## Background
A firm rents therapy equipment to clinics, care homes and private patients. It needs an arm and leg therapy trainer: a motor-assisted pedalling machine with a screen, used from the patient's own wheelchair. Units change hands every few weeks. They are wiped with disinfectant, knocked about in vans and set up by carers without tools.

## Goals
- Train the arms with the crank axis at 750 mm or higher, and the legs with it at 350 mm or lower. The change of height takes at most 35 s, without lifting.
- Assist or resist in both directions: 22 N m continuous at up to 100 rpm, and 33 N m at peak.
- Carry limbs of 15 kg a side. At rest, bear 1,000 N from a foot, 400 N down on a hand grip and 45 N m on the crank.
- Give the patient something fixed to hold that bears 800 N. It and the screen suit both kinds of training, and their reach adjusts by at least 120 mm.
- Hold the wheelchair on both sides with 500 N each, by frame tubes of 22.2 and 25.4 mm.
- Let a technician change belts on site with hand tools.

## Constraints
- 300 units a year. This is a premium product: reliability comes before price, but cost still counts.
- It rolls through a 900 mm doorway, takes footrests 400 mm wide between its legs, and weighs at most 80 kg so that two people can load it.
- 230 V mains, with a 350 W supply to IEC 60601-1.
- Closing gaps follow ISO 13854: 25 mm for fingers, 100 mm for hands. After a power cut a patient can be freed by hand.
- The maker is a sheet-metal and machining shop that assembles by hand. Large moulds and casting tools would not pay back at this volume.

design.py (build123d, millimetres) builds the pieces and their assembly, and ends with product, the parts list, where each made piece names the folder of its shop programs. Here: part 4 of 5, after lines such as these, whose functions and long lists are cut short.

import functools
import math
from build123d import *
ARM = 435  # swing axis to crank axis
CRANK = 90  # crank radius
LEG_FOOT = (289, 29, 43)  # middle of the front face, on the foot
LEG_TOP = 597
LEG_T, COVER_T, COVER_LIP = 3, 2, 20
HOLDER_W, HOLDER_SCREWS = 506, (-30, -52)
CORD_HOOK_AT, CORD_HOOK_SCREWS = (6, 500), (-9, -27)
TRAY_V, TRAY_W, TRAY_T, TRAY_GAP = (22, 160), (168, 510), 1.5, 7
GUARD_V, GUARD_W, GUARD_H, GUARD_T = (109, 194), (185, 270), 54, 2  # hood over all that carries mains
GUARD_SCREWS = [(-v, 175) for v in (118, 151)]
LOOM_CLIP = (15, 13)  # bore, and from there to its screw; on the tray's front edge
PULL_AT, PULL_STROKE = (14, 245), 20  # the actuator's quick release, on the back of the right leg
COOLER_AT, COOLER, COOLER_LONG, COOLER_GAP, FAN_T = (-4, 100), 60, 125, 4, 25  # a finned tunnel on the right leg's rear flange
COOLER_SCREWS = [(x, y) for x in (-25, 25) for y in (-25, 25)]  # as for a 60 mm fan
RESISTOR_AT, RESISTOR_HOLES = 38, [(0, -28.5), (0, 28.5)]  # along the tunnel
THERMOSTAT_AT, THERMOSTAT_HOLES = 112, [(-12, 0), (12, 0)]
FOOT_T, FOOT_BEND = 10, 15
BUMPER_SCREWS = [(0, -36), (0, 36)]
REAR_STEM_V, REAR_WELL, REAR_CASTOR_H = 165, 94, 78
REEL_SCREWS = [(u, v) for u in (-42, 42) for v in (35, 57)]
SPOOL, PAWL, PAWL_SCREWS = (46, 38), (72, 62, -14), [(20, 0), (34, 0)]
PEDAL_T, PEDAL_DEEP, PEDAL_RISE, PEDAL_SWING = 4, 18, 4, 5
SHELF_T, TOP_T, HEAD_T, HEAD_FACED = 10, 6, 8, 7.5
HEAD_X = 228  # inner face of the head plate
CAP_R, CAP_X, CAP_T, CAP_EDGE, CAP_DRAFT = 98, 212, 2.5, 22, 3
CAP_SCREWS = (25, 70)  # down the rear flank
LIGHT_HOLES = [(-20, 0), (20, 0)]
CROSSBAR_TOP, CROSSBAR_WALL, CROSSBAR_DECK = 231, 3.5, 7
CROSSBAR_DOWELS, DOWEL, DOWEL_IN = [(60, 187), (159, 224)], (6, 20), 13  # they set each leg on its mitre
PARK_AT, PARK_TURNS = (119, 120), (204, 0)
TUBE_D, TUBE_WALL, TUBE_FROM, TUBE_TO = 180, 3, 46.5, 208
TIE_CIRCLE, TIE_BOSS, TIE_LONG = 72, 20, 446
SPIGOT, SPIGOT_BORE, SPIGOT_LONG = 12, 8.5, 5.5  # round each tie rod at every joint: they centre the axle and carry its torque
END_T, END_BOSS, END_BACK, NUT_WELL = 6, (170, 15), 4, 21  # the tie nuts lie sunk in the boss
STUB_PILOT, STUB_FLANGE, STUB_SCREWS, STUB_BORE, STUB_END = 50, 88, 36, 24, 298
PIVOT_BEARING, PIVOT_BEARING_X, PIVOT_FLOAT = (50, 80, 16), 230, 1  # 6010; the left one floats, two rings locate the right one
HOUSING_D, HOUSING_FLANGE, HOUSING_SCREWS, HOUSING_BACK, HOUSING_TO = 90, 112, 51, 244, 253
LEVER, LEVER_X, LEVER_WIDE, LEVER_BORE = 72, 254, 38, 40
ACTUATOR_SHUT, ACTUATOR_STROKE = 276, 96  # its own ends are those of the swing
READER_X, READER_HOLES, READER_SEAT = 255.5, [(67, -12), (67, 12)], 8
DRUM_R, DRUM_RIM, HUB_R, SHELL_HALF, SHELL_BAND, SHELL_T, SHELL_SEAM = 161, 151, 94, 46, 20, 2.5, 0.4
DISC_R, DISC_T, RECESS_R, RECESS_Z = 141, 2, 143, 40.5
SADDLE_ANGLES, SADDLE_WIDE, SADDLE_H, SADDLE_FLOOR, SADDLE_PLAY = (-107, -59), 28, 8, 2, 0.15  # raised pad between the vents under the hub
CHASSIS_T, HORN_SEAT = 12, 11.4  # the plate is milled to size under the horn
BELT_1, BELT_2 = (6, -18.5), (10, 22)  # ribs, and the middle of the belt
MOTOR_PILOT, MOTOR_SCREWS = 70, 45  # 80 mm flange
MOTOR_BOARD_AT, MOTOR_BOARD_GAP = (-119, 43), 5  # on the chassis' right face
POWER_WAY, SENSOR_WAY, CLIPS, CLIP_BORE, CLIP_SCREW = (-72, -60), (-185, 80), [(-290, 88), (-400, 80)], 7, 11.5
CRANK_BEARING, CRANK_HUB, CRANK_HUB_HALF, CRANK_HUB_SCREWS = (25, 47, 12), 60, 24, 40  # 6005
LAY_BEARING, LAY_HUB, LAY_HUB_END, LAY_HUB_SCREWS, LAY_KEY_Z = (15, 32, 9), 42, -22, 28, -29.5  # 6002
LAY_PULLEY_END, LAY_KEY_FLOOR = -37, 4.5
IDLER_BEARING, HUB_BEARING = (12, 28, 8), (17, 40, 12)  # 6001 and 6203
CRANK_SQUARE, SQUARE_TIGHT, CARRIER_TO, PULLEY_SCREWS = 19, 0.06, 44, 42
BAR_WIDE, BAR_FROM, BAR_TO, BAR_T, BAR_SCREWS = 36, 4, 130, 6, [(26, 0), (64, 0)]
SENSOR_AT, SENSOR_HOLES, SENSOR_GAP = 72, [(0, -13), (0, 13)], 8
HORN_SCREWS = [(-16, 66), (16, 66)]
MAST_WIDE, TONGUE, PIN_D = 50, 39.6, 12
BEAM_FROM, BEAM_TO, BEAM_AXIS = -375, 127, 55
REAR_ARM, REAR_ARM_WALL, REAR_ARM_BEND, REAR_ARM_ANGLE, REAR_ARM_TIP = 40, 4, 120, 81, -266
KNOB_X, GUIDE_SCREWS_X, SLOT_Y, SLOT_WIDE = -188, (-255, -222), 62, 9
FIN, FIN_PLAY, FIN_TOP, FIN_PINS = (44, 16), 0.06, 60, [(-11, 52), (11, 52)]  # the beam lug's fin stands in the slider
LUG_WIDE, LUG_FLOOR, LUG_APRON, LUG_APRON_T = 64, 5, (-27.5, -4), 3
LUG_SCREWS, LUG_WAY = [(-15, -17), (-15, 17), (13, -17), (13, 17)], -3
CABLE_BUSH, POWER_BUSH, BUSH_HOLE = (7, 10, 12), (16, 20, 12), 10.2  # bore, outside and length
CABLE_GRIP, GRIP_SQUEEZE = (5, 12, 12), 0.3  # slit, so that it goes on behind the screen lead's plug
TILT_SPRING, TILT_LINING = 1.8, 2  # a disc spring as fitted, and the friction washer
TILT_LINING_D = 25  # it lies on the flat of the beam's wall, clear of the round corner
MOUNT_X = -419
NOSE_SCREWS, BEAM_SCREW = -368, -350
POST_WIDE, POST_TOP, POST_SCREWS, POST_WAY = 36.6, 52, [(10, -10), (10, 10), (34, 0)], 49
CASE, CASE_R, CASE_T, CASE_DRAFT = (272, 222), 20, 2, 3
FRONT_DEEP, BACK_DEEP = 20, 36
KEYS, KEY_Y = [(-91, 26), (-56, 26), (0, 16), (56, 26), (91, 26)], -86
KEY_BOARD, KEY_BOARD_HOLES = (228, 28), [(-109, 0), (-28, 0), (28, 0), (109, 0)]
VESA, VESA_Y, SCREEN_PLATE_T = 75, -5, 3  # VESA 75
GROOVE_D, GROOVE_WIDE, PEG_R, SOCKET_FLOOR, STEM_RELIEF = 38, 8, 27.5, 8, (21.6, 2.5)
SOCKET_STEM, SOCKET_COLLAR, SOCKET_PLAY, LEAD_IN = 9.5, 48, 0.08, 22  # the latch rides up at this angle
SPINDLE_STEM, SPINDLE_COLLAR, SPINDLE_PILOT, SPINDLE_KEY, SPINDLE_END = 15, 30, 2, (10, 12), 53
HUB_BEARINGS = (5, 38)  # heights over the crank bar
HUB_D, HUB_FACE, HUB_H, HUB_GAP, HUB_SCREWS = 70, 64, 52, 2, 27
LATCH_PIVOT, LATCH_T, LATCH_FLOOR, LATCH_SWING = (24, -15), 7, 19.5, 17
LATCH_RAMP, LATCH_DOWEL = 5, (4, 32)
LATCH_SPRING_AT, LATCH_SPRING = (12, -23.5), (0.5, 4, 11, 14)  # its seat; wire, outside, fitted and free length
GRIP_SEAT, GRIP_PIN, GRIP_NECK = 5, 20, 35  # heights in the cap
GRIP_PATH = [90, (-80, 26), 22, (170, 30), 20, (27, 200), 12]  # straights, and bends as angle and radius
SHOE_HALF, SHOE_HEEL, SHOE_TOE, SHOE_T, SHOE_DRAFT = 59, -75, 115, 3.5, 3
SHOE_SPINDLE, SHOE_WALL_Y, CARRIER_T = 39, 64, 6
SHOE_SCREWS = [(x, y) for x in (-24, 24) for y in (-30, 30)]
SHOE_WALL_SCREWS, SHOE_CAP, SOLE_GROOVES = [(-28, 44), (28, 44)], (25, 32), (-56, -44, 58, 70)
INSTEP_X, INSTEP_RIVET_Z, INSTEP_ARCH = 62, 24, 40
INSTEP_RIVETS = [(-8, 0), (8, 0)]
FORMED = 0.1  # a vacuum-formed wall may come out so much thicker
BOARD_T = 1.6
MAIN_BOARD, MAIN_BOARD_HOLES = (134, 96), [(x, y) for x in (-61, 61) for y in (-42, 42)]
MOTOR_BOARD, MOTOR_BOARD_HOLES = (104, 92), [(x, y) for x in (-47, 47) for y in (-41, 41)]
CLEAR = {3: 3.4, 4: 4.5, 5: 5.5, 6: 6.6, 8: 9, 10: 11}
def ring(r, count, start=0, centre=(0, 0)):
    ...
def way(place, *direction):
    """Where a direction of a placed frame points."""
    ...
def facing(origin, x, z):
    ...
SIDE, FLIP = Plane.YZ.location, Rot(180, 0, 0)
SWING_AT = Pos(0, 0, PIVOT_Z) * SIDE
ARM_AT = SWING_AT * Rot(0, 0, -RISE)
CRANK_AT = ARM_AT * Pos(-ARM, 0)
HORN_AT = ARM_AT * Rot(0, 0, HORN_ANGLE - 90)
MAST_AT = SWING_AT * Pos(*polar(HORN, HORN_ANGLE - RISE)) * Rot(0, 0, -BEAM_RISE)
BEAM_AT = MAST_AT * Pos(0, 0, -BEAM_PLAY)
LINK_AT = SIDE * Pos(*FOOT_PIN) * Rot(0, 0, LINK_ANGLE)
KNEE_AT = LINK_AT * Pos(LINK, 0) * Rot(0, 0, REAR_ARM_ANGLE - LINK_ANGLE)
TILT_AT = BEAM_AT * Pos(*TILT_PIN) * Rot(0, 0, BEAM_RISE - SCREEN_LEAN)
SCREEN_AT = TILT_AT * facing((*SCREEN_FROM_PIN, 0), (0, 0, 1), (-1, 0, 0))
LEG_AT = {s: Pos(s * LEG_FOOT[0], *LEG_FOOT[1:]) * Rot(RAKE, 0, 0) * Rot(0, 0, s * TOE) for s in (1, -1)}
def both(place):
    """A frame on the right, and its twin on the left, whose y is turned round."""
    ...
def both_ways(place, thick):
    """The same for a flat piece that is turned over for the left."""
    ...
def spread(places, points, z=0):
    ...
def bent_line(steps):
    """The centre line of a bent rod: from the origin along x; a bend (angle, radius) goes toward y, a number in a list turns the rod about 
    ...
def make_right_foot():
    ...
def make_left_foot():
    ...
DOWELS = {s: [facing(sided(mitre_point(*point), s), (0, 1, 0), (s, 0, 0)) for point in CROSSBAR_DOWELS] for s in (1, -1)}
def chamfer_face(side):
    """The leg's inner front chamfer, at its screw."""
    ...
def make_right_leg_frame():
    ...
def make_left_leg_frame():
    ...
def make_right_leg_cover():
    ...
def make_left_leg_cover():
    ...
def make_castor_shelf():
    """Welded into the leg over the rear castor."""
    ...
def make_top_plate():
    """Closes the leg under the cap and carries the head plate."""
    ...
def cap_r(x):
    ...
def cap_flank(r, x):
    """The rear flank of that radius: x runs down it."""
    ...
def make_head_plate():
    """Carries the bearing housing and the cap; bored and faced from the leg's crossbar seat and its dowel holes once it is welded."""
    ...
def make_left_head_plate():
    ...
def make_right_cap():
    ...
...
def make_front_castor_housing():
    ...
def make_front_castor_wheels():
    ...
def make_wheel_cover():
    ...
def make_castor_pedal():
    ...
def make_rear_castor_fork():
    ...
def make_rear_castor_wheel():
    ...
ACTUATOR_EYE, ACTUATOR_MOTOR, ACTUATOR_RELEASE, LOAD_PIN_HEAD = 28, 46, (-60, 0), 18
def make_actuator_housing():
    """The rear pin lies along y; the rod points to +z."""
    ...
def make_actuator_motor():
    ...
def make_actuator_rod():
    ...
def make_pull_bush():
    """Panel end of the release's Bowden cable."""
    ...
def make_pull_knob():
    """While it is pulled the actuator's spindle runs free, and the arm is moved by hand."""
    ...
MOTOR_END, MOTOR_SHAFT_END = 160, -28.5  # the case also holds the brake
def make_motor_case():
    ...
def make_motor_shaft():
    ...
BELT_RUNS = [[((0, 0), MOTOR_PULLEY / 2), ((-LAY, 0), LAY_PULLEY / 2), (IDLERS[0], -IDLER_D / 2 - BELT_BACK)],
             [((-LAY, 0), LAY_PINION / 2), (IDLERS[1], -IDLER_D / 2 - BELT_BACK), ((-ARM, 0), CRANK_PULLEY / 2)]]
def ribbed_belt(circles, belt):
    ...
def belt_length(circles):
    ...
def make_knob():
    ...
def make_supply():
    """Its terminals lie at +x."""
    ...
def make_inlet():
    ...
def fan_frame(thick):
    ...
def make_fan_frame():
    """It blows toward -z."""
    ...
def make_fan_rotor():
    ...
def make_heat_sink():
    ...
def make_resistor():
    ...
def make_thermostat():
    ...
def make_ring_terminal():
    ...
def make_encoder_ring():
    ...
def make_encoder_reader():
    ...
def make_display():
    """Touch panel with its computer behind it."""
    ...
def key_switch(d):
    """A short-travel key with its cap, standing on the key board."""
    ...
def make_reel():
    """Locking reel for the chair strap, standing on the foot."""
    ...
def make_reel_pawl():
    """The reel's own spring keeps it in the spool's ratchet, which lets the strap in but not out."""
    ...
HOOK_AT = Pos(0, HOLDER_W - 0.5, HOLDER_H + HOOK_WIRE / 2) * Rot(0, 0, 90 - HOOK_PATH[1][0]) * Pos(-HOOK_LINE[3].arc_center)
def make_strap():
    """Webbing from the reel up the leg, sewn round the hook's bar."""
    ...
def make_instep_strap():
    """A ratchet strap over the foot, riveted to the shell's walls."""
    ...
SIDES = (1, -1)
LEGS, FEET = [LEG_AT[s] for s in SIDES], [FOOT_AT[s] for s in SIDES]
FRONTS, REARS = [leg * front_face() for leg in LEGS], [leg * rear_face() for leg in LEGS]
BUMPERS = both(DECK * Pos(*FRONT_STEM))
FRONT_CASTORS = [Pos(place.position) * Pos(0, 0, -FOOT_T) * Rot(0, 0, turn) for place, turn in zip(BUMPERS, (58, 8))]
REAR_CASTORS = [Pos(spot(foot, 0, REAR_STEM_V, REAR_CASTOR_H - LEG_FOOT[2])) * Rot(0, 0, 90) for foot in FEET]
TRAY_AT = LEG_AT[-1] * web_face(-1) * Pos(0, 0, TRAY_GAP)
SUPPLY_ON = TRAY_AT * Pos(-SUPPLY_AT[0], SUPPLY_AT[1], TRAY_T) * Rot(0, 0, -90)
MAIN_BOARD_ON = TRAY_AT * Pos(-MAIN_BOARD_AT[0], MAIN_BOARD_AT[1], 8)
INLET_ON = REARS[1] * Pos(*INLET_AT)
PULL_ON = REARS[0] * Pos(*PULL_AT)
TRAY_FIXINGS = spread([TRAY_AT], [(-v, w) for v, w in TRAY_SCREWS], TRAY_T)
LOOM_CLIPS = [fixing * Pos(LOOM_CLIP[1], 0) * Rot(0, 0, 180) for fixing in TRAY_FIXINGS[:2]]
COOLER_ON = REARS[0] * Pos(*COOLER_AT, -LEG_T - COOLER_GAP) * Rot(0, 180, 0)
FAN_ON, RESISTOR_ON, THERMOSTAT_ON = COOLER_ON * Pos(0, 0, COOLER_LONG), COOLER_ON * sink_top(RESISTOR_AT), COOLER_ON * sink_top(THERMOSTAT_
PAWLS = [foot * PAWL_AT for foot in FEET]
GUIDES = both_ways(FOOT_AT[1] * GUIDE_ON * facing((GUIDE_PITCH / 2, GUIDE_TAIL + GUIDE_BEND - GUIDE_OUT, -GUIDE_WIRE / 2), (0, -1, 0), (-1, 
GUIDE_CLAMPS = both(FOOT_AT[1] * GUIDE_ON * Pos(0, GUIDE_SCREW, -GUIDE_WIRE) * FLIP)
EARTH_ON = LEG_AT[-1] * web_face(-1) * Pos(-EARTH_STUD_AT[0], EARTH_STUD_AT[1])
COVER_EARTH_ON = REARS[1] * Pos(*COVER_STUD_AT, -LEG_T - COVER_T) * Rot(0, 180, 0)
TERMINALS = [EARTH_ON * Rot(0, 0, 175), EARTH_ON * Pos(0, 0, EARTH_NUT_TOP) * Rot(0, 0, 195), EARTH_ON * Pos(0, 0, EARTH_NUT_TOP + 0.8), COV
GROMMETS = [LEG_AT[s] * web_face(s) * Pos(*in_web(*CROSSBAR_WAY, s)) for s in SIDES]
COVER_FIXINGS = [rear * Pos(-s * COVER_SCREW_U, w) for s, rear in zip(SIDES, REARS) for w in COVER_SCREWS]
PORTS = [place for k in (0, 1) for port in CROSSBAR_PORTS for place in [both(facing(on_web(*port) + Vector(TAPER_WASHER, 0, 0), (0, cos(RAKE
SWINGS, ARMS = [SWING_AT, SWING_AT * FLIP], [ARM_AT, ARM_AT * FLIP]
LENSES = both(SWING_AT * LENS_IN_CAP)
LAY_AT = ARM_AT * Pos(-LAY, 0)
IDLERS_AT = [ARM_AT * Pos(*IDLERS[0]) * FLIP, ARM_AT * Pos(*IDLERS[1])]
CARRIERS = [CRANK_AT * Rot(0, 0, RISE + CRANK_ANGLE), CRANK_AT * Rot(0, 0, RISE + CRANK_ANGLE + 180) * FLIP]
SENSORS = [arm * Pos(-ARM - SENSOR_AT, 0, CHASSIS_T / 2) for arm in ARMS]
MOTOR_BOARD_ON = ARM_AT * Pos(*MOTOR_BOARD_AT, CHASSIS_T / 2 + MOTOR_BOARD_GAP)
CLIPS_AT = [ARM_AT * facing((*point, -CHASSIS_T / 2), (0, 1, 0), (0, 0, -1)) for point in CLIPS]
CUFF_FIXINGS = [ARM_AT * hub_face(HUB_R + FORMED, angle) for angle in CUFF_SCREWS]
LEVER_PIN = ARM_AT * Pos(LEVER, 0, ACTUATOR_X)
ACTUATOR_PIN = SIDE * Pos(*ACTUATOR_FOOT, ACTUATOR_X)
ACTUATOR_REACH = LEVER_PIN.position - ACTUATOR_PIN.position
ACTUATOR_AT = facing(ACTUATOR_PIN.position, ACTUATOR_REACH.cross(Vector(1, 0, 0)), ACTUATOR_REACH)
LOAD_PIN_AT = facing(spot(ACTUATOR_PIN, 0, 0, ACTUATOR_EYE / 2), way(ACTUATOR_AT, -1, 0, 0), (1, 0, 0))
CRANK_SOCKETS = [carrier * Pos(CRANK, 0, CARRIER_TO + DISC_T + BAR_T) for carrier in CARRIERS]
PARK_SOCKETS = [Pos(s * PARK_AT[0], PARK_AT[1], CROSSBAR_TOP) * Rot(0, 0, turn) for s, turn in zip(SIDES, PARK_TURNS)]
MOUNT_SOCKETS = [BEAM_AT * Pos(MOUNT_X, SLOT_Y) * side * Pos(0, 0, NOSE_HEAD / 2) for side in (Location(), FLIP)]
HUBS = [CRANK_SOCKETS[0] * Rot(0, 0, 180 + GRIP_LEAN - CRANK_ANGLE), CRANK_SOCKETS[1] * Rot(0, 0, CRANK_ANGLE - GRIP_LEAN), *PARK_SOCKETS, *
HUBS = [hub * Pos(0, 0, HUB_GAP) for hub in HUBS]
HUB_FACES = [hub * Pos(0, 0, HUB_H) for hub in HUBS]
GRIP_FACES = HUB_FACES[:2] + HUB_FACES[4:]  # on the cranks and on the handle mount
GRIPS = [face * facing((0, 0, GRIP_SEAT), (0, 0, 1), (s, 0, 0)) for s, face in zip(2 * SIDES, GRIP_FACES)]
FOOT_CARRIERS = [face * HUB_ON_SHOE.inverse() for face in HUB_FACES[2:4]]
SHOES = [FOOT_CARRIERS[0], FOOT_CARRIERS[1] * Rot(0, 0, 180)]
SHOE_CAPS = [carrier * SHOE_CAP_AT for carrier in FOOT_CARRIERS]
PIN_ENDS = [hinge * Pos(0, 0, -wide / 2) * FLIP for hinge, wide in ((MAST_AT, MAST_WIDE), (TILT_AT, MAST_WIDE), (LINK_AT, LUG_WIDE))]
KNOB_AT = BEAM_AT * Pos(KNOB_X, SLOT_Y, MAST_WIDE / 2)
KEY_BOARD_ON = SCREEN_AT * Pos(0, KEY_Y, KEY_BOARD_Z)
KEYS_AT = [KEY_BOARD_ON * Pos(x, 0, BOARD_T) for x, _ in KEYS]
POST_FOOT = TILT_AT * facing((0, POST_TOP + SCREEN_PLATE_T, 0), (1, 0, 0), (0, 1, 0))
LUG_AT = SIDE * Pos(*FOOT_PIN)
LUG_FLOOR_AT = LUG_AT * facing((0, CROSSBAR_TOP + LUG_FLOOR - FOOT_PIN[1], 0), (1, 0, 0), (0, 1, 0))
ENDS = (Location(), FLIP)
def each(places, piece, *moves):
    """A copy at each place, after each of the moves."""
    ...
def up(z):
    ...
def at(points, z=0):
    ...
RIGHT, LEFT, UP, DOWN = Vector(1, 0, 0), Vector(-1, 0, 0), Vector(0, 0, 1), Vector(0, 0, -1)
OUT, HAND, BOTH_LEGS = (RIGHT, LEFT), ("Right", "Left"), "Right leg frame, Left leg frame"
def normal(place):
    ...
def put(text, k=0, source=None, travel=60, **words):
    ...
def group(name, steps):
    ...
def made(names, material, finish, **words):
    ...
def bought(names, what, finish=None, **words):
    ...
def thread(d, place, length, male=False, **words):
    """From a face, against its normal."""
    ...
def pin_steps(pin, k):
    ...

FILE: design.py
def beam_steps():
    along, above, mast = way(BEAM_AT, 1, 0, 0), way(BEAM_AT, 0, 1, 0), way(TILT_AT, 0, 1, 0)
    return [put("Rear arm"), put("Link", 0, way(KNEE_AT, -1, 0, 0)), put("Bush-3", 0, RIGHT), put("Bush-4", 0, LEFT),
            group("lug", [put("Beam lug"), put("Slot cover", 0, above)]), put("Slider", 0, -along, 320), put("@lug", 0, -above), put("Slider pin x2", 0, RIGHT), put("Nut bar", 0, -along, 110), put("Beam", 0, -along, 410), put("Guide screw x2", 0, RIGHT),
            put("Knob", 0, RIGHT), put("Beam screw", 0, -above, 20), put("Screen post", 0, above), put("Friction washer", 0, -along), put("Disc spring", 0, RIGHT), put("Disc spring", 1, RIGHT), *pin_steps("Tilt pin-1", 1),
            put("Nose", 0, -along), put("Mount peg", 0, RIGHT, 80), put("Nose screw-1", 0, RIGHT), put("Nose screw-2", 0, LEFT), put("Screen plate", 0, mast), put("Post screw x3", 0, mast), put("Cable grip", 1, mast)]


def screen_steps():
    front = normal(SCREEN_AT)
    keys = group("keys", [put("Key board"), put("Height key x2, Stop key, Pause key, Start key", 0, front)])
    return [put("Screen back"), put("Key standoff x4", 0, front), put("Key board screw x4", 1, -front), keys, put("@keys", 0, front), put("Key board screw x4", 0, front), put("Touch computer", 0, front), put("Screen front", 0, front)]


def grip_steps(k, out, side):
    grip = group(f"grip {k + 1}", [put("Grip core", k), put("Grip", k, in_place="poured"), put("Grip cap", k, -out, 40), put("Core pin", k, side, 40)])
    return [grip, put(f"@grip {k + 1}", k, out), put("Grip cap screw x3", k, out, 30)]


def accessory_steps(k):
    """The latch is fitted to its hub over a socket, which holds it against its spring."""
    out, side, rings = normal(HUBS[k]), way(HUBS[k], 1, 0, 0), "Hub bearing outer, Hub bearing inner"
    hub = [put("Accessory hub", k, out), put("Latch spring", k, side, 25), put("Latch", k, side, 25), put("Latch dowel", k, -out, 40)]
    if k < 2:
        socket = [put("Crank socket", k), put(rings, 2 * k, -out), put("Hub spacer", k, out), put(rings, 2 * k + 1, out)]
        spindle = group(f"spindle {k + 1}", [put(("Plug pin", "Left plug pin")[k]), group(f"hub {k + 1}", socket + hub), put(f"@hub {k + 1}", k, out), put("Plug circlip", k, out, 20)])
        return [spindle, put(f"@spindle {k + 1}", k, out), *grip_steps(k, out, side)]
    if k > 3:  # on the handle mount; here too the socket is screwed in first, and the grip then clicked onto it
        return [group(f"accessory {k + 1}", [put("Black socket", k - 2), *hub, *grip_steps(k - 2, out, side)]), put(f"@accessory {k + 1}", k, out, 45)]
    shoe = normal(SHOES[k - 2])
    rivets = [put("Strap rivet x2", 2 * (k - 2) + i, normal(SHOES[k - 2] * shoe_wall(s)), 15) for i, s in enumerate(SIDES)]
    steps = [put("Black socket", k - 2),  # it is screwed into the crossbar first, and the foot shell then clicked onto it
             *hub, put("Foot carrier", k - 2, out), put("Carrier screw x3", k - 2, out, 30), put(f"{HAND[k - 2]} foot shell-1", k, shoe, 90), put("Sole screw x4", k - 2, shoe, 30),
             put("Wall washer x2", k - 2, shoe, 40), put("Wall screw x2", k - 2, out, 30), put("Spindle cap", k - 2, normal(SHOE_CAPS[k - 2]), 20), put("Instep strap", k - 2, shoe, 90), *rivets]
    return [group(f"accessory {k + 1}", steps), put(f"@accessory {k + 1}", k, out, 45)]


def head_steps(k):
    rings = [[put("Locating ring", i, RIGHT)] if k == 0 else [] for i in (0, 1)]
    housing = group(f"housing {k + 1}", [put("Bearing housing", k), *rings[0], put("Pivot bearing outer, Pivot bearing inner", k, OUT[k]), *rings[1], put("Housing circlip", k, OUT[k], 20)])
    return [housing, put(f"@housing {k + 1}", k, OUT[k], 90), put("Housing screw x4", k, OUT[k]), put("Stub circlip", k, OUT[k], 70)]


def cover_steps(k):
    lens = normal(LENSES[k])
    earth = [put("Earth stud-2", 0, -normal(COVER_EARTH_ON), 20), put("Earth terminal-4", 0, normal(COVER_EARTH_ON), 20), put("Stud nut-3", 0, normal(COVER_EARTH_ON), 20)]
    cover = group(f"cover {k + 1}", [put(f"{HAND[k]} leg cover-1"), put("Cover nut x3", k, -normal(REARS[k]), 20), *([], earth)[k]])
    light = group(f"light {k + 1}", [put("Lens", k), put("Light board", k, -lens), put("Light screw x2", k, -lens)])
    return [cover, put(f"@cover {k + 1}", k, way(LEGS[k], SIDES[k], 0, 0)), put("Cover screw x3", k, normal(REARS[k])),
            put(f"{HAND[k]} cap-1", k, OUT[k], 140), put("Cap screw x2", k, normal(both(SWING_AT * cap_flank(CAP_R, 0))[k])), light, put(f"@light {k + 1}", k, lens)]


if __name__ == "__main__":
    big_key = key_switch(KEYS[0][1])
    pivot_clip = PIVOT_BEARING_X + PIVOT_BEARING[2]
    crank_seats = [end * up(CRANK_HUB_HALF - CRANK_BEARING[2]) for end in ENDS]
    lay_seats = [up(CHASSIS_T / 2 - LAY_BEARING[2]), up(LAY_HUB_END)]
    hub_seats = [up(z) for z in HUB_BEARINGS]
    assembly = Compound(children=[
        FEET[0] * make_right_foot(),  # Right foot-1
        FEET[1] * make_left_foot(),  # Left foot-1
        LEGS[0] * make_right_leg_frame(),  # Right leg frame-1
        LEGS[1] * make_left_leg_frame(),  # Left leg frame-1
        *each(both_ways(FEET[0] * up(REAR_CASTOR_H - LEG_FOOT[2]), SHELF_T), make_castor_shelf()),  # Castor shelf
        *each(both_ways(Pos(*LEG_FOOT[:2], LEG_TOP), TOP_T), make_top_plate()),  # Top plate
        SWINGS[0] * up(HEAD_X) * make_head_plate(),  # Head plate-1
        SWINGS[1] * up(HEAD_X) * make_left_head_plate(),  # Left head plate-1
        ACTUATOR_PIN * make_actuator_lug(),  # Actuator lug-1
        LEGS[0] * make_right_leg_cover(),  # Right leg cover-1
        LEGS[1] * make_left_leg_cover(),  # Left leg cover-1
        *each(COVER_FIXINGS, make_clinch_nut(), up(-LEG_T - COVER_T) * FLIP),  # Cover nut
        *each(COVER_FIXINGS, button_screw(4, 8)),  # Cover screw
        *[LEG_AT[s] * chamfer_face(s) * button_screw(4, 5) for s in SIDES],  # Leg screw
        SWING_AT * make_right_cap(),  # Right cap-1
        SWING_AT * make_left_cap(),  # Left cap-1
        *[both(SWING_AT * cap_flank(cap_r(HEAD_X) + FORMED, HEAD_X + HEAD_T / 2) * Pos(x, 0))[k] * button_screw(4, 10) for k in (0, 1) for x in CAP_SCREWS],  # Cap screw
        *each(LENSES, make_lens()),  # Lens
        *each(LENSES, make_light_board(), up(-BOARD_T)),  # Light board
        *each(LENSES, button_screw(3, 8), *[place * FLIP for place in at(LIGHT_HOLES, -BOARD_T)]),  # Light screw
        *each(BUMPERS, make_bumper()),  # Bumper
        *each(BUMPERS, sunk_screw(4, 18), *[place * FLIP for place in at(BUMPER_SCREWS, -FOOT_T)]),  # Bumper screw
        *each(BUMPERS, nut(12)),  # Castor nut
        *each(GUIDES, make_strap_guide()),  # Strap guide
        *each(GUIDE_CLAMPS, spacer_ring(8.4, 21, 4)),  # Guide washer
        *each(GUIDE_CLAMPS, button_screw(8, 16), up(4)),  # Guide clamp screw
        *each(FRONT_CASTORS, castor_stem(12, 20, 40)),  # Front castor stem
        *each(FRONT_CASTORS, make_front_castor_housing()),  # Front castor housing
        *each(FRONT_CASTORS, make_castor_pedal()),  # Front castor pedal
        *each(FRONT_CASTORS, make_front_castor_wheels(), FRONT_AXLE),  # Front castor wheels
        *each(FRONT_CASTORS, make_wheel_cover(), FRONT_AXLE, FRONT_AXLE * FLIP),  # Front castor cover
        *each(REAR_CASTORS, castor_stem(10, 10, 14)),  # Rear castor stem
        *each(REAR_CASTORS, make_rear_castor_fork()),  # Rear castor fork
        *each(REAR_CASTORS, make_rear_castor_wheel(), REAR_AXLE),  # Rear castor wheel
        *each(REAR_CASTORS, spacer_ring(8, 2 * REAR_COVER, 1), *[REAR_AXLE * end * up(9) for end in ENDS]),  # Rear castor cover
        *each(FEET, make_reel()),  # Strap reel
        *each(PAWLS, make_reel_pawl()),  # Reel pawl
        *each(FEET, cap_screw(6, 20), *[place * FLIP for place in at(REEL_SCREWS, -FOOT_T)]),  # Reel screw
        *each(PAWLS, make_release_pedal()),  # Release pedal
        *each(PAWLS, button_screw(4, 10), *at(PAWL_SCREWS, PEDAL_T)),  # Pedal screw
        *each(FRONTS, make_strap_bezel()),  # Strap bezel
        *each(FRONTS, make_strap()),  # Chair strap
        *each(FRONTS, make_chair_hook(), HOOK_AT),  # Chair hook
        *each(FRONTS, make_hook_holder(), Pos(0, HOLDER_W)),  # Hook holder
        *each(FRONTS, button_screw(4, 8), *at([(0, HOLDER_W + w) for w in HOLDER_SCREWS], 4)),  # Holder screw
        REARS[0] * Pos(-CORD_HOOK_AT[0], CORD_HOOK_AT[1]) * make_cord_hook(),  # Cord hook-1
        *each(REARS[:1], button_screw(4, 8), *at([(-CORD_HOOK_AT[0], CORD_HOOK_AT[1] + w) for w in CORD_HOOK_SCREWS], 4)),  # Cord hook screw
        SIDE * make_crossbar(),  # Crossbar-1
        *each(DOWELS[1] + DOWELS[-1], pin(DOWEL[0], 0, DOWEL[1]), up(-DOWEL_IN)),  # Crossbar dowel
        *each(PORTS, make_taper_washer()),  # Taper washer
        *each(PORTS, cap_screw(8, 25)),  # Crossbar screw
        *each(GROMMETS, make_grommet()),  # Grommet
        *each(PARK_SOCKETS + MOUNT_SOCKETS, make_black_socket()),  # Black socket
        *each(TRAY_FIXINGS, make_tray_standoff(), up(-TRAY_T)),  # Tray standoff
        TRAY_AT * make_tray(),  # Tray-1
        *each(LOOM_CLIPS, p_clip(*LOOM_CLIP)),  # Loom clip
        *[fixing * up(2.4 if k < 2 else 0) * button_screw(4, 8) for k, fixing in enumerate(TRAY_FIXINGS)],  # Tray screw
        TRAY_AT * make_mains_guard(),  # Mains guard-1
        *each(spread([TRAY_AT], GUARD_SCREWS), make_clinch_nut(), FLIP),  # Guard nut
        *each(spread([TRAY_AT], GUARD_SCREWS, TRAY_T + GUARD_T), button_screw(4, 8)),  # Guard screw
        SUPPLY_ON * make_supply(),  # Power supply-1
        *each(spread([SUPPLY_ON], SUPPLY_HOLES, -TRAY_T), button_screw(4, 5), FLIP),  # Supply screw
        *each(spread([MAIN_BOARD_ON], MAIN_BOARD_HOLES, -8), spacer_ring(3, 4.2, 8)),  # Board standoff
        MAIN_BOARD_ON * make_main_board(),  # Main board-1
        *each(spread([MAIN_BOARD_ON], MAIN_BOARD_HOLES, BOARD_T), button_screw(3, 6)),  # Main board screw
        INLET_ON * make_inlet(),  # Mains inlet-1
        *each([INLET_ON], sunk_screw(3, 8), *at([(-20, 0), (20, 0)], 3)),  # Inlet screw
        RESISTOR_ON * make_resistor(),  # Braking resistor-1
        *each([RESISTOR_ON], button_screw(4, 10), *at(RESISTOR_HOLES, 4)),  # Resistor screw
        THERMOSTAT_ON * make_thermostat(),  # Thermostat-1
        *each([THERMOSTAT_ON], button_screw(3, 6), *at(THERMOSTAT_HOLES, 0.7)),  # Thermostat screw
        COOLER_ON * make_heat_sink(),  # Heat sink-1
        FAN_ON * make_fan_frame(),  # Fan frame-1
        FAN_ON * make_fan_rotor(),  # Fan rotor-1
        COOLER_ON * up(-COOLER_GAP) * fan_frame(COOLER_GAP),  # Sink spacer-1
        *each([REARS[0] * Pos(*COOLER_AT)], button_screw(4, 16), *at(COOLER_SCREWS)),  # Sink screw
        *each([EARTH_ON * up(-LEG_T), COVER_EARTH_ON * up(-COVER_T)], pin(4, 0, 16)),  # Earth stud
        *each(TERMINALS, make_ring_terminal()),  # Earth terminal
        *each(TERMINALS[:1] + TERMINALS[2:], flange_nut(4), up(0.8)),  # Stud nut
        *each(SWINGS, make_bearing_housing()),  # Bearing housing
        *each(SWINGS, cap_screw(6, 16), *at(ring(HOUSING_SCREWS, 4, 45), HOUSING_BACK)),  # Housing screw
        *each(SWINGS, outer_ring(PIVOT_BEARING), up(PIVOT_BEARING_X)),  # Pivot bearing outer
        *each(ARMS, inner_ring(PIVOT_BEARING), up(PIVOT_BEARING_X)),  # Pivot bearing inner
        *each(SWINGS, circlip(83.5, -5, -7, 2.5), up(HOUSING_SEAT[1])),  # Housing circlip
        *each(SWINGS[:1], spacer_ring(63, PIVOT_BEARING[1] - 0.1, PIVOT_FLOAT), up(HOUSING_SEAT[0]), up(pivot_clip)),  # Locating ring
        *each(ARMS, circlip(47, 5, 6, 2), up(pivot_clip)),  # Stub circlip

        *each(ARMS, make_stub_axle()),  # Stub axle
        *each(ARMS, make_end_plate(), up(TUBE_TO)),  # End plate
        *each(ARMS, cap_screw(8, 20), *[place * FLIP for place in at(ring(STUB_SCREWS, 6, 30), TUBE_TO - END_BACK)]),  # Stub screw
        *each([ARM_AT], make_cross_tube(), up(TUBE_FROM), up(-TUBE_TO)),  # Cross tube
        *each([ARM_AT * up(TUBE_FROM), ARM_AT * up(-TUBE_TO)], button_screw(4, 5), TUBE_SCREW_AT),  # Tube screw
        *each(ARMS, make_tube_spacer(), *at(ring(TIE_CIRCLE, 4, 45), CHASSIS_T / 2)),  # Tube spacer
        *each([ARM_AT], pin(8, -TIE_LONG, 0), *at(ring(TIE_CIRCLE, 4, 45), TIE_LONG / 2)),  # Tie rod
        *each(ARMS, spacer_ring(CLEAR[8], SPIGOT, 2 * SPIGOT_LONG), *at(ring(TIE_CIRCLE, 4, 45), TUBE_TO - SPIGOT_LONG - 0.5)),  # Dowel sleeve
        *each(ARMS, flange_nut(8), *at(ring(TIE_CIRCLE, 4, 45), STUB_FROM)),  # Tie nut
        ARM_AT * up(LEVER_X) * make_lever(),  # Lever-1
        ARM_AT * up(LEVER_X) * LEVER_SCREW_AT * cap_screw(8, 50),  # Lever screw-1
        ARM_AT * Rot(0, 0, 180) * Pos(15, 0, ACTUATOR_X) * parallel_key(*LEVER_KEY),  # Lever key-1
        ARM_AT * up(LEVER_X + LEVER_WIDE) * circlip(37.5, 4.4, 6, 1.75),  # Lever circlip-1
        ACTUATOR_AT * make_actuator_housing(),  # Actuator housing-1
        ACTUATOR_AT * make_actuator_motor(),  # Actuator motor-1
        ACTUATOR_AT * up(ACTUATOR_REACH.length - ACTUATOR_SHUT) * make_actuator_rod(),  # Actuator rod-1
        LEVER_PIN * up(LEVER_WIDE / 2) * clevis_pin(LEVER_WIDE),  # Lever pin-1
        LOAD_PIN_AT * make_load_pin(),  # Actuator pin-1
        PULL_ON * make_pull_bush(),  # Pull bush-1
        PULL_ON * make_pull_knob(),  # Pull knob-1
        PULL_ON * up(-LEG_T) * FLIP * nut(12),  # Pull nut-1
        *each([LEVER_PIN * up(-LEVER_WIDE / 2), ACTUATOR_PIN * up(-ACTUATOR_EYE / 2)], make_e_clip(), up(-1.2)),  # Pin clip
        ARMS[1] * up(READER_X) * make_encoder_ring(),  # Swing encoder ring-1
        ARMS[1] * facing((STUB_SEAT / 2 + 8, 0, READER_X + 14), (0, 1, 0), (1, 0, 0)) * pin(4, -8, 0),  # Ring set screw-1
        SWINGS[1] * up(READER_X) * make_encoder_reader(),  # Swing encoder reader-1
        *each(SWINGS[1:], spacer_ring(3.2, 6, READER_X - HOUSING_FACE), *at(READER_HOLES, HOUSING_FACE)),  # Reader sleeve
        *each(SWINGS[1:], cap_screw(3, 35), *at(READER_HOLES, READER_X + 10)),  # Reader screw
        MOTOR_BOARD_ON * make_motor_board(),  # Motor board-1
        *each([MOTOR_BOARD_ON], spacer_ring(3.2, 6, MOTOR_BOARD_GAP), *at(MOTOR_BOARD_HOLES, -MOTOR_BOARD_GAP)),  # Motor board sleeve
        *each([MOTOR_BOARD_ON], button_screw(3, 14), *at(MOTOR_BOARD_HOLES, BOARD_T)),  # Motor board screw
        ARM_AT * make_chassis(),  # Chassis-1
        HORN_AT * make_horn(),  # Horn-1
        *each([HORN_AT], cap_screw(8, 40), *at(HORN_SCREWS, MAST_WIDE / 2 - 9)),  # Horn screw
        ARM_AT * make_right_shell(),  # Right shell-1
        ARM_AT * make_left_shell(),  # Left shell-1
        *each(ARMS, make_shell_post(), *at(POSTS, CHASSIS_T / 2)),  # Shell post
        *each(ARMS, button_screw(4, 8), *at(POSTS, RECESS_Z)),  # Shell screw
        ARM_AT * make_right_cuff(),  # Right cuff-1
        ARM_AT * make_left_cuff(),  # Left cuff-1
        CUFF_FIXINGS[0] * spacer_ring(4.3, 12, 1),  # Cuff washer-1
        ARM_AT * make_cuff_saddle(),  # Cuff saddle-1
        *[fixing * up(z) * button_screw(4, 12) for fixing, z in zip(CUFF_FIXINGS, (1, SADDLE_FLOOR))],  # Cuff screw
        ARM_AT * hub_face(ARM + DRUM_R + FORMED, 180) * make_blind_grommet(),  # Blind grommet-1
        ARM_AT * Pos(*POWER_WAY, -CHASSIS_T / 2) * spacer_ring(*POWER_BUSH),  # Power bush-1
        *each(CLIPS_AT, p_clip(CLIP_BORE, CLIP_SCREW)),  # Cable clip
        *each(CLIPS_AT, button_screw(4, 8), Pos(CLIP_SCREW, 0, 2.4)),  # Clip screw
        ARM_AT * make_motor_case(),  # Motor case-1
        ARM_AT * make_motor_shaft(),  # Motor shaft-1
        *each([ARM_AT], cap_screw(6, 16), *[place * FLIP for place in at(ring(MOTOR_SCREWS, 4, 45), 6.5 - CHASSIS_T / 2)]),  # Motor screw
        ARM_AT * Pos(4, 0, BELT_1[1]) * parallel_key(*MOTOR_KEY),  # Motor key-1
        ARM_AT * make_motor_pulley(),  # Motor pulley-1
        ARM_AT * up(-29) * FLIP * spacer_ring(4.3, 18, 1.5),  # Pulley washer-1
        ARM_AT * up(-30.5) * FLIP * button_screw(4, 10),  # Pulley end screw-1
        LAY_AT * make_lay_hub(),  # Lay hub-1
        *each([LAY_AT], cap_screw(5, 16), *[place * FLIP for place in at(ring(LAY_HUB_SCREWS, 3), -CHASSIS_T / 2 - 6)]),  # Lay hub screw
        *each([LAY_AT], outer_ring(LAY_BEARING), *lay_seats),  # Lay bearing outer
        *each([LAY_AT], inner_ring(LAY_BEARING), *lay_seats),  # Lay bearing inner
        LAY_AT * up(LAY_HUB_END + LAY_BEARING[2]) * make_lay_spacer(),  # Lay spacer-1
        LAY_AT * make_lay_shaft(),  # Lay shaft-1
        LAY_AT * Pos(LAY_KEY_FLOOR, 0, LAY_KEY_Z) * square_key(*LAY_KEY),  # Lay key-1
        LAY_AT * up(LAY_PULLEY_END) * FLIP * spacer_ring(5.3, 20, 2),  # Lay washer-1
        LAY_AT * up(LAY_PULLEY_END - 2) * FLIP * button_screw(5, 12),  # Lay end screw-1
        LAY_AT * make_lay_pulley(),  # Lay pulley-1
        CRANK_AT * make_crank_hub(),  # Crank hub-1
        *each([CRANK_AT], cap_screw(6, 20), *[place * FLIP for place in at(ring(CRANK_HUB_SCREWS, 4, 45), -CHASSIS_T / 2 - 8)]),  # Crank hub screw
        *each([CRANK_AT], outer_ring(CRANK_BEARING), *crank_seats),  # Crank bearing outer
        *each([CRANK_AT], inner_ring(CRANK_BEARING), *crank_seats),  # Crank bearing inner
        CRANK_AT * up(CRANK_BEARING[2] - CRANK_HUB_HALF) * make_crank_spacer(),  # Crank spacer-1
        CARRIERS[0] * make_crank_shaft(),  # Crank shaft-1
        CARRIERS[0] * make_crank_pulley(),  # Crank pulley-1
        CARRIERS[0] * make_carrier(),  # Carrier-1
        CARRIERS[1] * make_left_carrier(),  # Left carrier-1
        *each(CARRIERS[:1], cap_screw(6, 20), *[place * FLIP for place in at(ring(PULLEY_SCREWS, 6, 30), 21)]),  # Crank pulley screw
        *each([CARRIERS[0] * Pos(-SENSOR_AT, 0, 21), CARRIERS[1] * Pos(SENSOR_AT, 0, CARRIER_FROM)], pin(6, 0, 3)),  # Magnet
        *each(CARRIERS, make_crank_washer(), up(CARRIER_TO - 0.3)),  # Crank washer
        *each(CARRIERS, sunk_screw(10, 25), up(CARRIER_TO - 0.3)),  # Crank screw
        *each(CARRIERS, make_crank_disc(), up(CARRIER_TO)),  # Crank disc
        *each(CARRIERS, make_crank_bar(), up(CARRIER_TO + DISC_T)),  # Crank bar
        *each(CARRIERS, sunk_screw(5, 16), *at(BAR_SCREWS, CARRIER_TO + DISC_T + BAR_T)),  # Bar screw
        *each(CRANK_SOCKETS, make_crank_socket()),  # Crank socket
        ARM_AT * ribbed_belt(BELT_RUNS[0], BELT_1),  # Motor belt-1
        ARM_AT * ribbed_belt(BELT_RUNS[1], BELT_2),  # Crank belt-1
        *each(IDLERS_AT, make_idler_stud()),  # Idler stud
        *each(IDLERS_AT, make_idler_roller()),  # Idler roller
        *each(IDLERS_AT, outer_ring(IDLER_BEARING), up(11), up(25)),  # Idler bearing outer
        *each(IDLERS_AT, inner_ring(IDLER_BEARING), up(11), up(25)),  # Idler bearing inner
        *each(IDLERS_AT, circlip(11.5, 1.8, 3.3, 1), up(33)),  # Idler circlip
        *each(IDLERS_AT, spacer_ring(6.4, 17, 3), FLIP * up(CHASSIS_T / 2)),  # Idler washer
        *each(IDLERS_AT, cap_screw(6, 25), FLIP * up(CHASSIS_T / 2 + 3)),  # Idler screw
        *each(SENSORS, spacer_ring(3.2, 6, SENSOR_GAP), *at(SENSOR_HOLES)),  # Sensor sleeve
        *each(SENSORS, make_sensor_board(), up(SENSOR_GAP)),  # Sensor board
        *each(SENSORS, button_screw(3, 14), *at(SENSOR_HOLES, SENSOR_GAP + BOARD_T)),  # Sensor screw
        LUG_AT * make_foot_lug(),  # Foot lug-1
        *each([LUG_FLOOR_AT], sunk_screw(6, 12), *at(LUG_SCREWS)),  # Lug screw
        *each([LUG_FLOOR_AT * Pos(LUG_WAY, 0), POST_FOOT * Pos(POST_WAY, 0)], spacer_ring(CABLE_GRIP[0], CABLE_GRIP[1] + GRIP_SQUEEZE, CABLE_GRIP[2]), FLIP),  # Cable grip
        ARM_AT * Pos(*SENSOR_WAY, -CHASSIS_T / 2) * spacer_ring(*CABLE_BUSH),  # Cable bush-1
        LINK_AT * make_link(),  # Link-1
        MAST_AT * REAR_ARM_IN_MAST * make_rear_arm(),  # Rear arm-1
        MAST_AT * Pos(0, SLOT_Y, REAR_ARM / 2 - REAR_ARM_WALL) * make_nut_bar(),  # Nut bar-1
        *each([MAST_AT], cap_screw(5, 10), *at([(x, SLOT_Y) for x in GUIDE_SCREWS_X], REAR_ARM / 2)),  # Guide screw
        KNOB_AT * make_knob(),  # Knob-1
        BEAM_AT * make_beam(),  # Beam-1
        BEAM_AT * BEAM_SCREW_AT * button_screw(4, 5),  # Beam screw-1
        MAST_AT * make_beam_lug(),  # Beam lug-1
        MAST_AT * facing((0, LUG_TOP, 0), (1, 0, 0), (0, 1, 0)) * make_slot_cover(),  # Slot cover-1
        MAST_AT * make_slider(),  # Slider-1
        *each([MAST_AT], spacer_ring(3.6, 6, 30), *at(FIN_PINS, -15)),  # Slider pin
        *[place * end * up(wide / 2) * make_bush() for place, wide in ((MAST_AT, TONGUE), (LINK_AT, MAST_WIDE)) for end in ENDS],  # Bush
        MAST_AT * up(MAST_WIDE / 2) * make_hinge_pin(),  # Hinge pin-1
        TILT_AT * make_tilt_pin(),  # Tilt pin-1
        LUG_AT * up(LUG_WIDE / 2) * make_foot_pin(),  # Foot pin-1
        *each(PIN_ENDS, spacer_ring(6.4, 17, 3)),  # Pin washer
        *each(PIN_ENDS, button_screw(6, 12), up(3)),  # Pin screw
        BEAM_AT * Pos(BEAM_FROM, BEAM_AXIS) * make_nose(),  # Nose-1
        *each([BEAM_AT * Pos(NOSE_SCREWS, BEAM_AXIS)], sunk_screw(5, 12), *[end * up(NOSE_WIDE / 2) for end in ENDS]),  # Nose screw
        BEAM_AT * Pos(MOUNT_X + PEG_R, SLOT_Y, -PEG_LONG / 2) * spacer_ring(3.6, 6, PEG_LONG),  # Mount peg-1
        TILT_AT * make_screen_post(),  # Screen post-1
        *each([TILT_AT], make_disc_spring(), up(POST_WIDE / 2), up(TILT_SEAT) * FLIP),  # Disc spring
        TILT_AT * FLIP * up(POST_WIDE / 2) * spacer_ring(PIN_D + 0.2, TILT_LINING_D, TILT_LINING),  # Friction washer-1
        TILT_AT * make_screen_plate(),  # Screen plate-1
        *each([POST_FOOT], button_screw(5, 10), *at(POST_SCREWS)),  # Post screw
        SCREEN_AT * up(BACK_LAP - FRONT_DEEP) * Rot(0, 180, 0) * make_screen_back(),  # Screen back-1
        SCREEN_AT * make_display(),  # Touch computer-1
        *each([SCREEN_AT], button_screw(4, 12), *[place * FLIP for place in at(VESA_HOLES, -BACK_DEEP - FORMED - SCREEN_PLATE_T)]),  # Screen screw
        *each([KEY_BOARD_ON], make_hexagon_standoff(), *at(KEY_BOARD_HOLES, -20)),  # Key standoff
        KEY_BOARD_ON * make_key_board(),  # Key board-1
        *each([KEY_BOARD_ON], button_screw(3, 6), *at(KEY_BOARD_HOLES, BOARD_T), *[place * FLIP for place in at(KEY_BOARD_HOLES, -20 - CASE_T - FORMED)]),  # Key board screw
        *each(KEYS_AT[:2], big_key),  # Height key
        KEYS_AT[2] * key_switch(KEYS[2][1]),  # Stop key-1
        KEYS_AT[3] * big_key,  # Pause key-1
        KEYS_AT[4] * big_key,  # Start key-1
        SCREEN_AT * up(-FRONT_DEEP) * make_screen_front(),  # Screen front-1
        *each(HUBS, make_accessory_hub()),  # Accessory hub
        CRANK_SOCKETS[0] * make_plug_pin(),  # Plug pin-1
        CRANK_SOCKETS[1] * make_left_plug_pin(),  # Left plug pin-1
        *each(CRANK_SOCKETS, outer_ring(HUB_BEARING), *hub_seats),  # Hub bearing outer
        *each(CRANK_SOCKETS, inner_ring(HUB_BEARING), *hub_seats),  # Hub bearing inner
        *each(CRANK_SOCKETS, make_hub_spacer(), up(HUB_SHOULDERS[0])),  # Hub spacer
        *each(CRANK_SOCKETS, circlip(16.2, 2.3, 3.8, 1), up(HUB_CLIP)),  # Plug circlip
        *each(HUBS, make_latch()),  # Latch
        *each(HUBS, pin(LATCH_DOWEL[0], 0, LATCH_DOWEL[1]), Pos(*LATCH_PIVOT)),  # Latch dowel
        *each(HUBS, make_latch_spring(), facing((*LATCH_SPRING_AT, LATCH_Z), (0, 1, 0), (1, 0, 0))),  # Latch spring
        *each(GRIP_FACES, make_grip_cap()),  # Grip cap
        *each(GRIP_FACES, cap_screw(5, 12), *at(ring(HUB_SCREWS, 3), 3)),  # Grip cap screw
        *each(GRIPS, spacer_ring(3, 5, 26), Pos(GRIP_PIN - GRIP_SEAT, 0, -13)),  # Core pin
        *each(GRIPS, make_grip_core()),  # Grip core
        *each(GRIPS, make_grip()),  # Grip
        *each(FOOT_CARRIERS, make_foot_carrier()),  # Foot carrier
        *each(HUB_FACES[2:4], sunk_screw(5, 16), *at(ring(HUB_SCREWS, 3), CARRIER_T)),  # Carrier screw
        SHOES[0] * make_right_foot_shell(),  # Right foot shell-1
        SHOES[1] * make_left_foot_shell(),  # Left foot shell-1
        *each(SHOES, sunk_screw(4, 8), *at(SHOE_SCREWS, SHOE_T)),  # Sole screw
        *each(FOOT_CARRIERS, sunk_screw(4, 12), *SHOE_WALL_FIXINGS),  # Wall screw
        *each(FOOT_CARRIERS, spacer_ring(4.3, 10, 3), *[facing((x, SHOE_WALL_Y, z), (1, 0, 0), (0, -1, 0)) for x, z in SHOE_WALL_SCREWS]),  # Wall washer
        *each(SHOE_CAPS, make_spindle_cap()),  # Spindle cap
        *[shoe * Pos(INSTEP_X, 0) * Rot(0, 0, 90 + 90 * s) * Pos(-INSTEP_X, 0) * make_instep_strap() for s, shoe in zip(SIDES, SHOES)],  # Instep strap
        *each(SHOES, make_rivet(), *spread([shoe_wall(s) for s in SIDES], INSTEP_RIVETS, 2.5)),  # Strap rivet
    ])


    STEEL, ALLOY, PROFILE, SHEET = "mild steel S235", "aluminium 6061-T6", "aluminium 6063-T6", "aluminium 5052-H32"
    WHITE, SHELL, ZINC = "#f2f3f4 paint", "#f2f3f4 plastic", "zinc steel"
    front_castor, rear_castor = "twin-wheel castor 100 with brake, stem M12 x 20, 100 kg", "swivel castor 60, stem M10 x 10, 60 kg"
    actuator = f"electric linear actuator 24 V 4 A, 8000 N, 3.5 mm/s, stroke {ACTUATOR_STROKE}, self-locking, with damped quick release, end switches and bushed eyes 10 H9"
    pull, motor = f"Bowden release cable with sprung pull knob, bush M12, stroke {PULL_STROKE}", "brushless servo motor 24 V 300 W, 1.2 N m, 80 mm flange, with encoder and electromagnetic brake 2.4 N m, free without current"
    swing_encoder, reel = "absolute magnetic ring encoder 3.3 V, bore 40", "self-locking belt retractor for 36 mm webbing, with sprung release pawl"
    cooler = "tunnel heat sink 60 x 60 x 125, 0.2 K/W, with fan 24 V 2 W, 38 m3/h"
    hand = bent_line(GRIP_PATH).edges()[5] @ 0.3  # on the grip's upright
    pin_hole = (24, Pos(CRANK, 0, CARRIER_TO - SPINDLE_PILOT), CARRIER_TO - SPINDLE_PILOT - CARRIER_FROM)
    pin_stem = (24, up(SPINDLE_SEAT - STEM_RELIEF[1]), SPINDLE_STEM - STEM_RELIEF[1], True)

    product = {
        "name": "Arm and leg therapy trainer",
        "yearly": 300,
        "pieces": {
            **made("Right foot, Left foot, Right leg frame, Left leg frame, Castor shelf, Top plate, Head plate, Left head plate, Actuator lug", "structural steel S355", WHITE),
            **made("Right leg cover, Left leg cover, Screen plate, Slot cover", SHEET, WHITE),
            **made("Tray", SHEET, "aluminium"),
            **made("Right cap, Left cap, Right shell, Left shell, Right cuff, Left cuff, Screen front, Screen back", "ABS V0", SHELL),
            **made("Mains guard", "ABS V0", "black plastic"),
            **made("Cuff saddle", "PA12", SHELL),
            **made("Crank disc", SHEET, "#bcc6cb paint"),
            **made("Lens", "acrylic", "#c9d0d4 plastic"),
            **made("Bumper, Slider", "acetal (POM)", SHELL),
            **made("Strap guide, Chair hook", "alloy steel 42CrMo4", "black paint"),
            **made("Foot carrier", "structural steel S355", "black paint"),
            **made("Release pedal", STEEL, ZINC),
            **made("Hook holder, Cord hook, Latch, Strap bezel", "PA12", "black plastic"),
            **made("Crossbar", PROFILE, "aluminium", threads=[thread(24, CROSSBAR_DECK_AT * Pos(PARK_AT[1], s * PARK_AT[0]), CROSSBAR_DECK) for s in SIDES]),
            **made("Cross tube", PROFILE, "aluminium"),
            **made("Beam", PROFILE, WHITE),
            **made("Rear arm, Link, Beam lug, Foot lug, Horn, Screen post, Crank bar", ALLOY, WHITE),
            **made("Chassis, End plate, Bearing housing, Tube spacer, Lay hub, Crank hub, Lay pulley, Crank pulley, Idler roller, Hub spacer", ALLOY, "aluminium"),
            **made("Carrier", ALLOY, "aluminium", threads=[thread(*pin_hole)]),
            **made("Left carrier", ALLOY, "aluminium", threads=[thread(*pin_hole, left=True)]),
            **made("Nose", ALLOY, "black paint", threads=[thread(24, Pos(MOUNT_X - BEAM_FROM, SLOT_Y - BEAM_AXIS, NOSE_HEAD / 2), NOSE_HEAD)]),
            **made("Accessory hub, Grip cap", ALLOY, "black paint"),
            **made("Grip core", STEEL, ZINC),
            **made("Lever", "aluminium 7075-T6", "aluminium"),
            **made("Nut bar", STEEL, ZINC),
            **made("Stub axle, Crank shaft, Lay shaft, Motor pulley", "steel C45", "blackened steel"),
            **made("Crank spacer, Lay spacer, Crank washer, Idler stud", "free-cutting steel 11SMnPb30", "blackened steel"),
            **made("Hinge pin, Foot pin, Tilt pin", "stainless steel 303", "stainless steel"),
            **made("Plug pin", "alloy steel 42CrMo4", "blackened steel", threads=[thread(*pin_stem)]),
            **made("Left plug pin", "alloy steel 42CrMo4", "blackened steel", threads=[thread(*pin_stem, left=True)]),
            **made("Crank socket", "stainless steel 303", "stainless steel", folder="socket"),
            **made("Black socket", ALLOY, "black anodised", threads=[thread(24, up(-STEM_RELIEF[1]), SOCKET_STEM - STEM_RELIEF[1], True)]),
            **made("Grip", "foam", "black rubber"),
            **made("Right foot shell, Left foot shell", "PA6-GF30", "black plastic"),
            **made("Latch spring", "spring steel", "steel"),
            **made("Main board, Motor board, Key board, Light board, Sensor board", "FR4", "green plastic"),
            # Screws in whatever turns, the hinge pins' and idlers' screws, the plug pins, the black sockets and the rear castors' stems go in with medium thread-locker
            **bought("Cover screw, Holder screw, Cord hook screw, Tray screw, Shell screw, Clip screw, Guard screw", "ISO7380 M4x8"),
            **bought("Cap screw, Pulley end screw, Pedal screw, Resistor screw", "ISO7380 M4x10"),
            **bought("Supply screw, Tube screw, Leg screw, Beam screw", "ISO7380 M4x5", ZINC),
            **bought("Screen screw, Cuff screw", "ISO7380 M4x12"),
            **bought("Sink screw", "ISO7380 M4x16"),
            **bought("Main board screw, Key board screw, Thermostat screw", "ISO7380 M3x6"),
            **bought("Light screw", "ISO7380 M3x8"),
            **bought("Motor board screw, Sensor screw", "ISO7380 M3x14"),
            **bought("Post screw", "ISO7380 M5x10"),
            **bought("Lay end screw", "ISO7380 M5x12 with thread lock, adhesive coat DIN 267-27"),
            **bought("Pin screw", "ISO7380 M6x12 with thread lock, adhesive coat DIN 267-27"),
            **bought("Guide clamp screw", "ISO7380 M8x16"),
            **bought("Reader screw", "ISO4762 M3x35"),
            **bought("Guide screw", "ISO4762 M5x10"),
            **bought("Grip cap screw", "ISO4762 M5x12", "blackened steel"),
            **bought("Lay hub screw", "ISO4762 M5x16"),
            **bought("Housing screw, Motor screw", "ISO4762 M6x16"),
            **bought("Crank hub screw, Crank pulley screw, Reel screw", "ISO4762 M6x20"),
            **bought("Stub screw", "ISO4762 M8x20"),
            **bought("Crossbar screw", "ISO4762 M8x25"),
            **bought("Horn screw", "ISO4762 M8x40"),
            **bought("Lever screw", "ISO4762 M8x50"),
            **bought("Inlet screw", "ISO10642 M3x8"),
            **bought("Sole screw", "ISO10642 M4x8", ZINC),
            **bought("Wall screw", "ISO10642 M4x12"),
            **bought("Bumper screw", "ISO10642 M4x18"),
            **bought("Nose screw", "ISO10642 M5x12", "blackened steel"),
            **bought("Bar screw", "ISO10642 M5x16", WHITE),
            **bought("Carrier screw", "ISO10642 M5x16"),
            **bought("Lug screw", "ISO10642 M6x12"),
            **bought("Crank screw", "ISO10642 M10x25"),
            **bought("Ring set screw", "ISO4026 M4x8"),
            **bought("Tie rod", f"ROD M8x{TIE_LONG}"),  # class 8.8, drawn to 23 N m
            **bought("Tie nut", "serrated flange nut M8, class 8, zinc plated, DIN 6923", ZINC, threads=[thread(8, up(8), 8)]),
            **bought("Stud nut", "serrated flange nut M4, class 8, zinc plated", ZINC, threads=[thread(4, up(4.6), 4.6)]),
            **bought("Castor nut, Pull nut", "ISO4035 M12"),
            **bought("Idler screw", "ISO4762 M6x25"),

            **bought("Dowel sleeve", "hollow dowel 12 x 9 x 11", "steel"),
            **bought("Locating ring", "shim ring DIN 988, 63 x 80 x 1", "steel"),
            **bought("Guide washer", "heavy washer DIN 7349 M8, 8.4 x 21 x 4", ZINC),
            **bought("Wall washer", "rubber washer 4.3 x 10 x 3", "black rubber", material="rubber"),
            **bought("Spindle cap", "flat snap plug for a 25 mm hole, 3.5 mm panel", "#d5d8dc plastic", material="LDPE", flexible=True),
            **bought("Lay washer", "mudguard washer 5.3 x 20 x 2", ZINC),
            **bought("Idler washer, Pin washer", "heavy washer DIN 7349 M6, 6.4 x 17 x 3", ZINC),
            **bought("Cuff washer", "large washer ISO 7093 M4, 4.3 x 12 x 1", ZINC),
            **bought("Friction washer", f"friction washer 12.2 x {TILT_LINING_D} x {TILT_LINING}", "brown plastic", material="phenolic laminate"),
            **bought("Cable bush", "nylon cable bush 7 x 10 x 12", "black plastic", material="PA6"),
            **bought("Cable grip", "slit rubber strain-relief bush for a 5 mm lead in a 12 mm hole", "black rubber", material="rubber"),
            **bought("Power bush", "nylon cable bush 16 x 20 x 12", "black plastic", material="PA6"),
            **bought("Cable clip", "nylon P-clip 7 mm, 10 wide, M4, black", "black plastic", material="PA6"),
            **bought("Loom clip", "nylon P-clip 15 mm, 10 wide, M4, black", "black plastic", material="PA6"),
            **bought("Grommet", "rubber grommet for a 30 mm hole, 30 x 24, 3 mm panel", "black rubber", material="rubber", flexible=True),
            **bought("Blind grommet", "sunk blind grommet for a 20 mm hole, 3 mm panel", "#f2f3f4 rubber", material="rubber", flexible=True),
            **bought("Pulley washer", "mudguard washer 4.3 x 18 x 1.5", ZINC),
            **bought("Taper washer", "square taper washer DIN 435, 9", ZINC),
            **bought("Cover nut, Guard nut", "CLINCH M4"),
            **bought("Earth stud", "STUD M4x16", ZINC),
            **bought("Tray standoff", "self-clinching standoff M4 x 10, blind, steel", WHITE, material="steel", threads=[thread(4, Location(), 7.5)]),
            **bought("Board standoff", "STANDOFF M3x8"),
            **bought("Key standoff", "hexagon standoff M3 x 20", "brass", threads=[thread(3, up(20), 20)]),
            **bought("Reader sleeve", "aluminium spacer 3.2 x 6 x 20", "aluminium"),
            **bought("Motor board sleeve", "aluminium spacer 3.2 x 6 x 5", "aluminium"),
            **bought("Sensor sleeve", "aluminium spacer 3.2 x 6 x 8", "aluminium"),
            **bought("Shell post", "hexagon standoff M4 x 32, male and female", "brass", threads=[thread(4, Location(), 5, True), thread(4, up(SHELL_POST), 10)]),
            **bought("Strap rivet", "RIVET 4x6"),
            **bought("Latch dowel", "ISO2338 4x32"),
            **bought("Crossbar dowel", "ISO2338 6x20"),
            **bought("Mount peg", "spring pin ISO 8752 6 x 36", "blackened steel", material="spring steel"),
            **bought("Slider pin", "spring pin ISO 8752 6 x 30", "blackened steel", material="spring steel"),
            **bought("Core pin", "spring pin ISO 8752 5 x 26", "blackened steel", material="spring steel"),
            **bought("Magnet", "MAGNET 6x3"),
            **bought("Lever key", "parallel key DIN 6885 A 12 x 8 x 36", "steel"),
            **bought("Motor key", "parallel key DIN 6885 A 5 x 5 x 16", "steel"),
            **bought("Lay key", "parallel key DIN 6885 B 5 x 5 x 14", "steel"),
            **bought("Lever pin", "clevis pin 10 x 41 with groove", ZINC),
            **bought("Actuator pin", "load pin sensor 10 x 31 with groove, 10 kN both ways, amplified, 3.3 V", "stainless steel", grams=60),
            **bought("Pin clip", "DIN6799 8"),
            **bought("Stub circlip", "shaft circlip DIN 471 50 x 2, groove 47 x 2.15", "blackened steel", material="spring steel"),
            **bought("Lever circlip", "shaft circlip DIN 471 40 x 1.75, groove 37.5 x 1.85", "blackened steel", material="spring steel"),
            **bought("Plug circlip", "shaft circlip DIN 471 17 x 1, groove 16.2 x 1.1", "blackened steel", material="spring steel"),
            **bought("Idler circlip", "shaft circlip DIN 471 12 x 1, groove 11.5 x 1.1", "blackened steel", material="spring steel"),
            **bought("Housing circlip", "bore circlip DIN 472 80 x 2.5, groove 83.5 x 2.65", "blackened steel", material="spring steel"),
            **bought("Pivot bearing inner, Pivot bearing outer", "ball bearing 6010-2RS, 50 x 80 x 16", "steel", grams=130),
            **bought("Crank bearing inner, Crank bearing outer", "BEARING 6005"),
            **bought("Lay bearing inner, Lay bearing outer", "BEARING 6002"),
            **bought("Idler bearing inner, Idler bearing outer", "BEARING 6001"),
            **bought("Hub bearing inner, Hub bearing outer", "BEARING 6203"),
            **bought("Bush", "flanged composite bush 12 x 14 x 7, flange 20", "steel"),
            **bought("Disc spring", "disc spring DIN 2093 A, 25 x 12.2 x 1.5, 2930 N", "blackened steel", material="spring steel"),
            **bought("Motor belt", f"ribbed belt {BELT_1[0]} PJ {belt_length(BELT_RUNS[0])}", "black rubber", material="rubber"),
            **bought("Crank belt", f"ribbed belt {BELT_2[0]} PJ {belt_length(BELT_RUNS[1])}", "black rubber", material="rubber"),
            **bought("Front castor stem", front_castor, ZINC, grams=45, threads=[thread(12, up(20), 20, True)]),
            **bought("Front castor housing", front_castor, SHELL, grams=130),
            **bought("Front castor pedal", front_castor, "grey plastic", grams=10),
            **bought("Front castor wheels", front_castor, "#45484d rubber", grams=260),
            **bought("Front castor cover", front_castor, "#e4e7ea plastic", grams=15),
            **bought("Rear castor stem", rear_castor, ZINC, grams=25, threads=[thread(10, up(10), 10, True)]),
            **bought("Rear castor fork", rear_castor, "grey plastic", grams=70),
            **bought("Rear castor wheel", rear_castor, "#45484d rubber", grams=65),
            **bought("Rear castor cover", rear_castor, "#e4e7ea plastic", grams=2),
            **bought("Strap reel", reel, "black plastic", grams=320, threads=[thread(6, Pos(*p) * FLIP, 8) for p in REEL_SCREWS]),
            **bought("Reel pawl", reel, ZINC, grams=40, threads=[thread(4, Pos(*p), 5) for p in PAWL_SCREWS]),
            **bought("Chair strap", "polyester webbing 36 x 1.5", "black fabric", material="fabric"),
            **bought("Instep strap", "ratchet strap 36 with buckle", "black plastic", material="TPU", grams=45),
            **bought("Knob", "star knob 63, stud M8 x 18", "black plastic", grams=70, threads=[thread(8, Location(), 18, True)]),
            **bought("Actuator housing", actuator, "aluminium", grams=820),
            **bought("Actuator motor", actuator, "black paint", grams=525),
            **bought("Actuator rod", actuator, "stainless steel", grams=475),
            **bought("Pull bush", pull, ZINC, grams=22, threads=[thread(12, Location(), 12, True)]),
            **bought("Pull knob", pull, "#d8322a plastic", grams=12),
            **bought("Motor case", motor, "black paint", grams=3100, threads=[thread(6, Pos(*p, CHASSIS_T / 2) * FLIP, 12) for p in ring(MOTOR_SCREWS, 4, 45)]),
            **bought("Motor shaft", motor, "steel", grams=180, threads=[thread(4, up(MOTOR_SHAFT_END) * FLIP, 11)]),
            **bought("Swing encoder ring", swing_encoder, "aluminium", grams=120, threads=[thread(4, facing((28, 0, 14), (0, 1, 0), (1, 0, 0)), 8)]),
            **bought("Swing encoder reader", swing_encoder, "black plastic", grams=25),
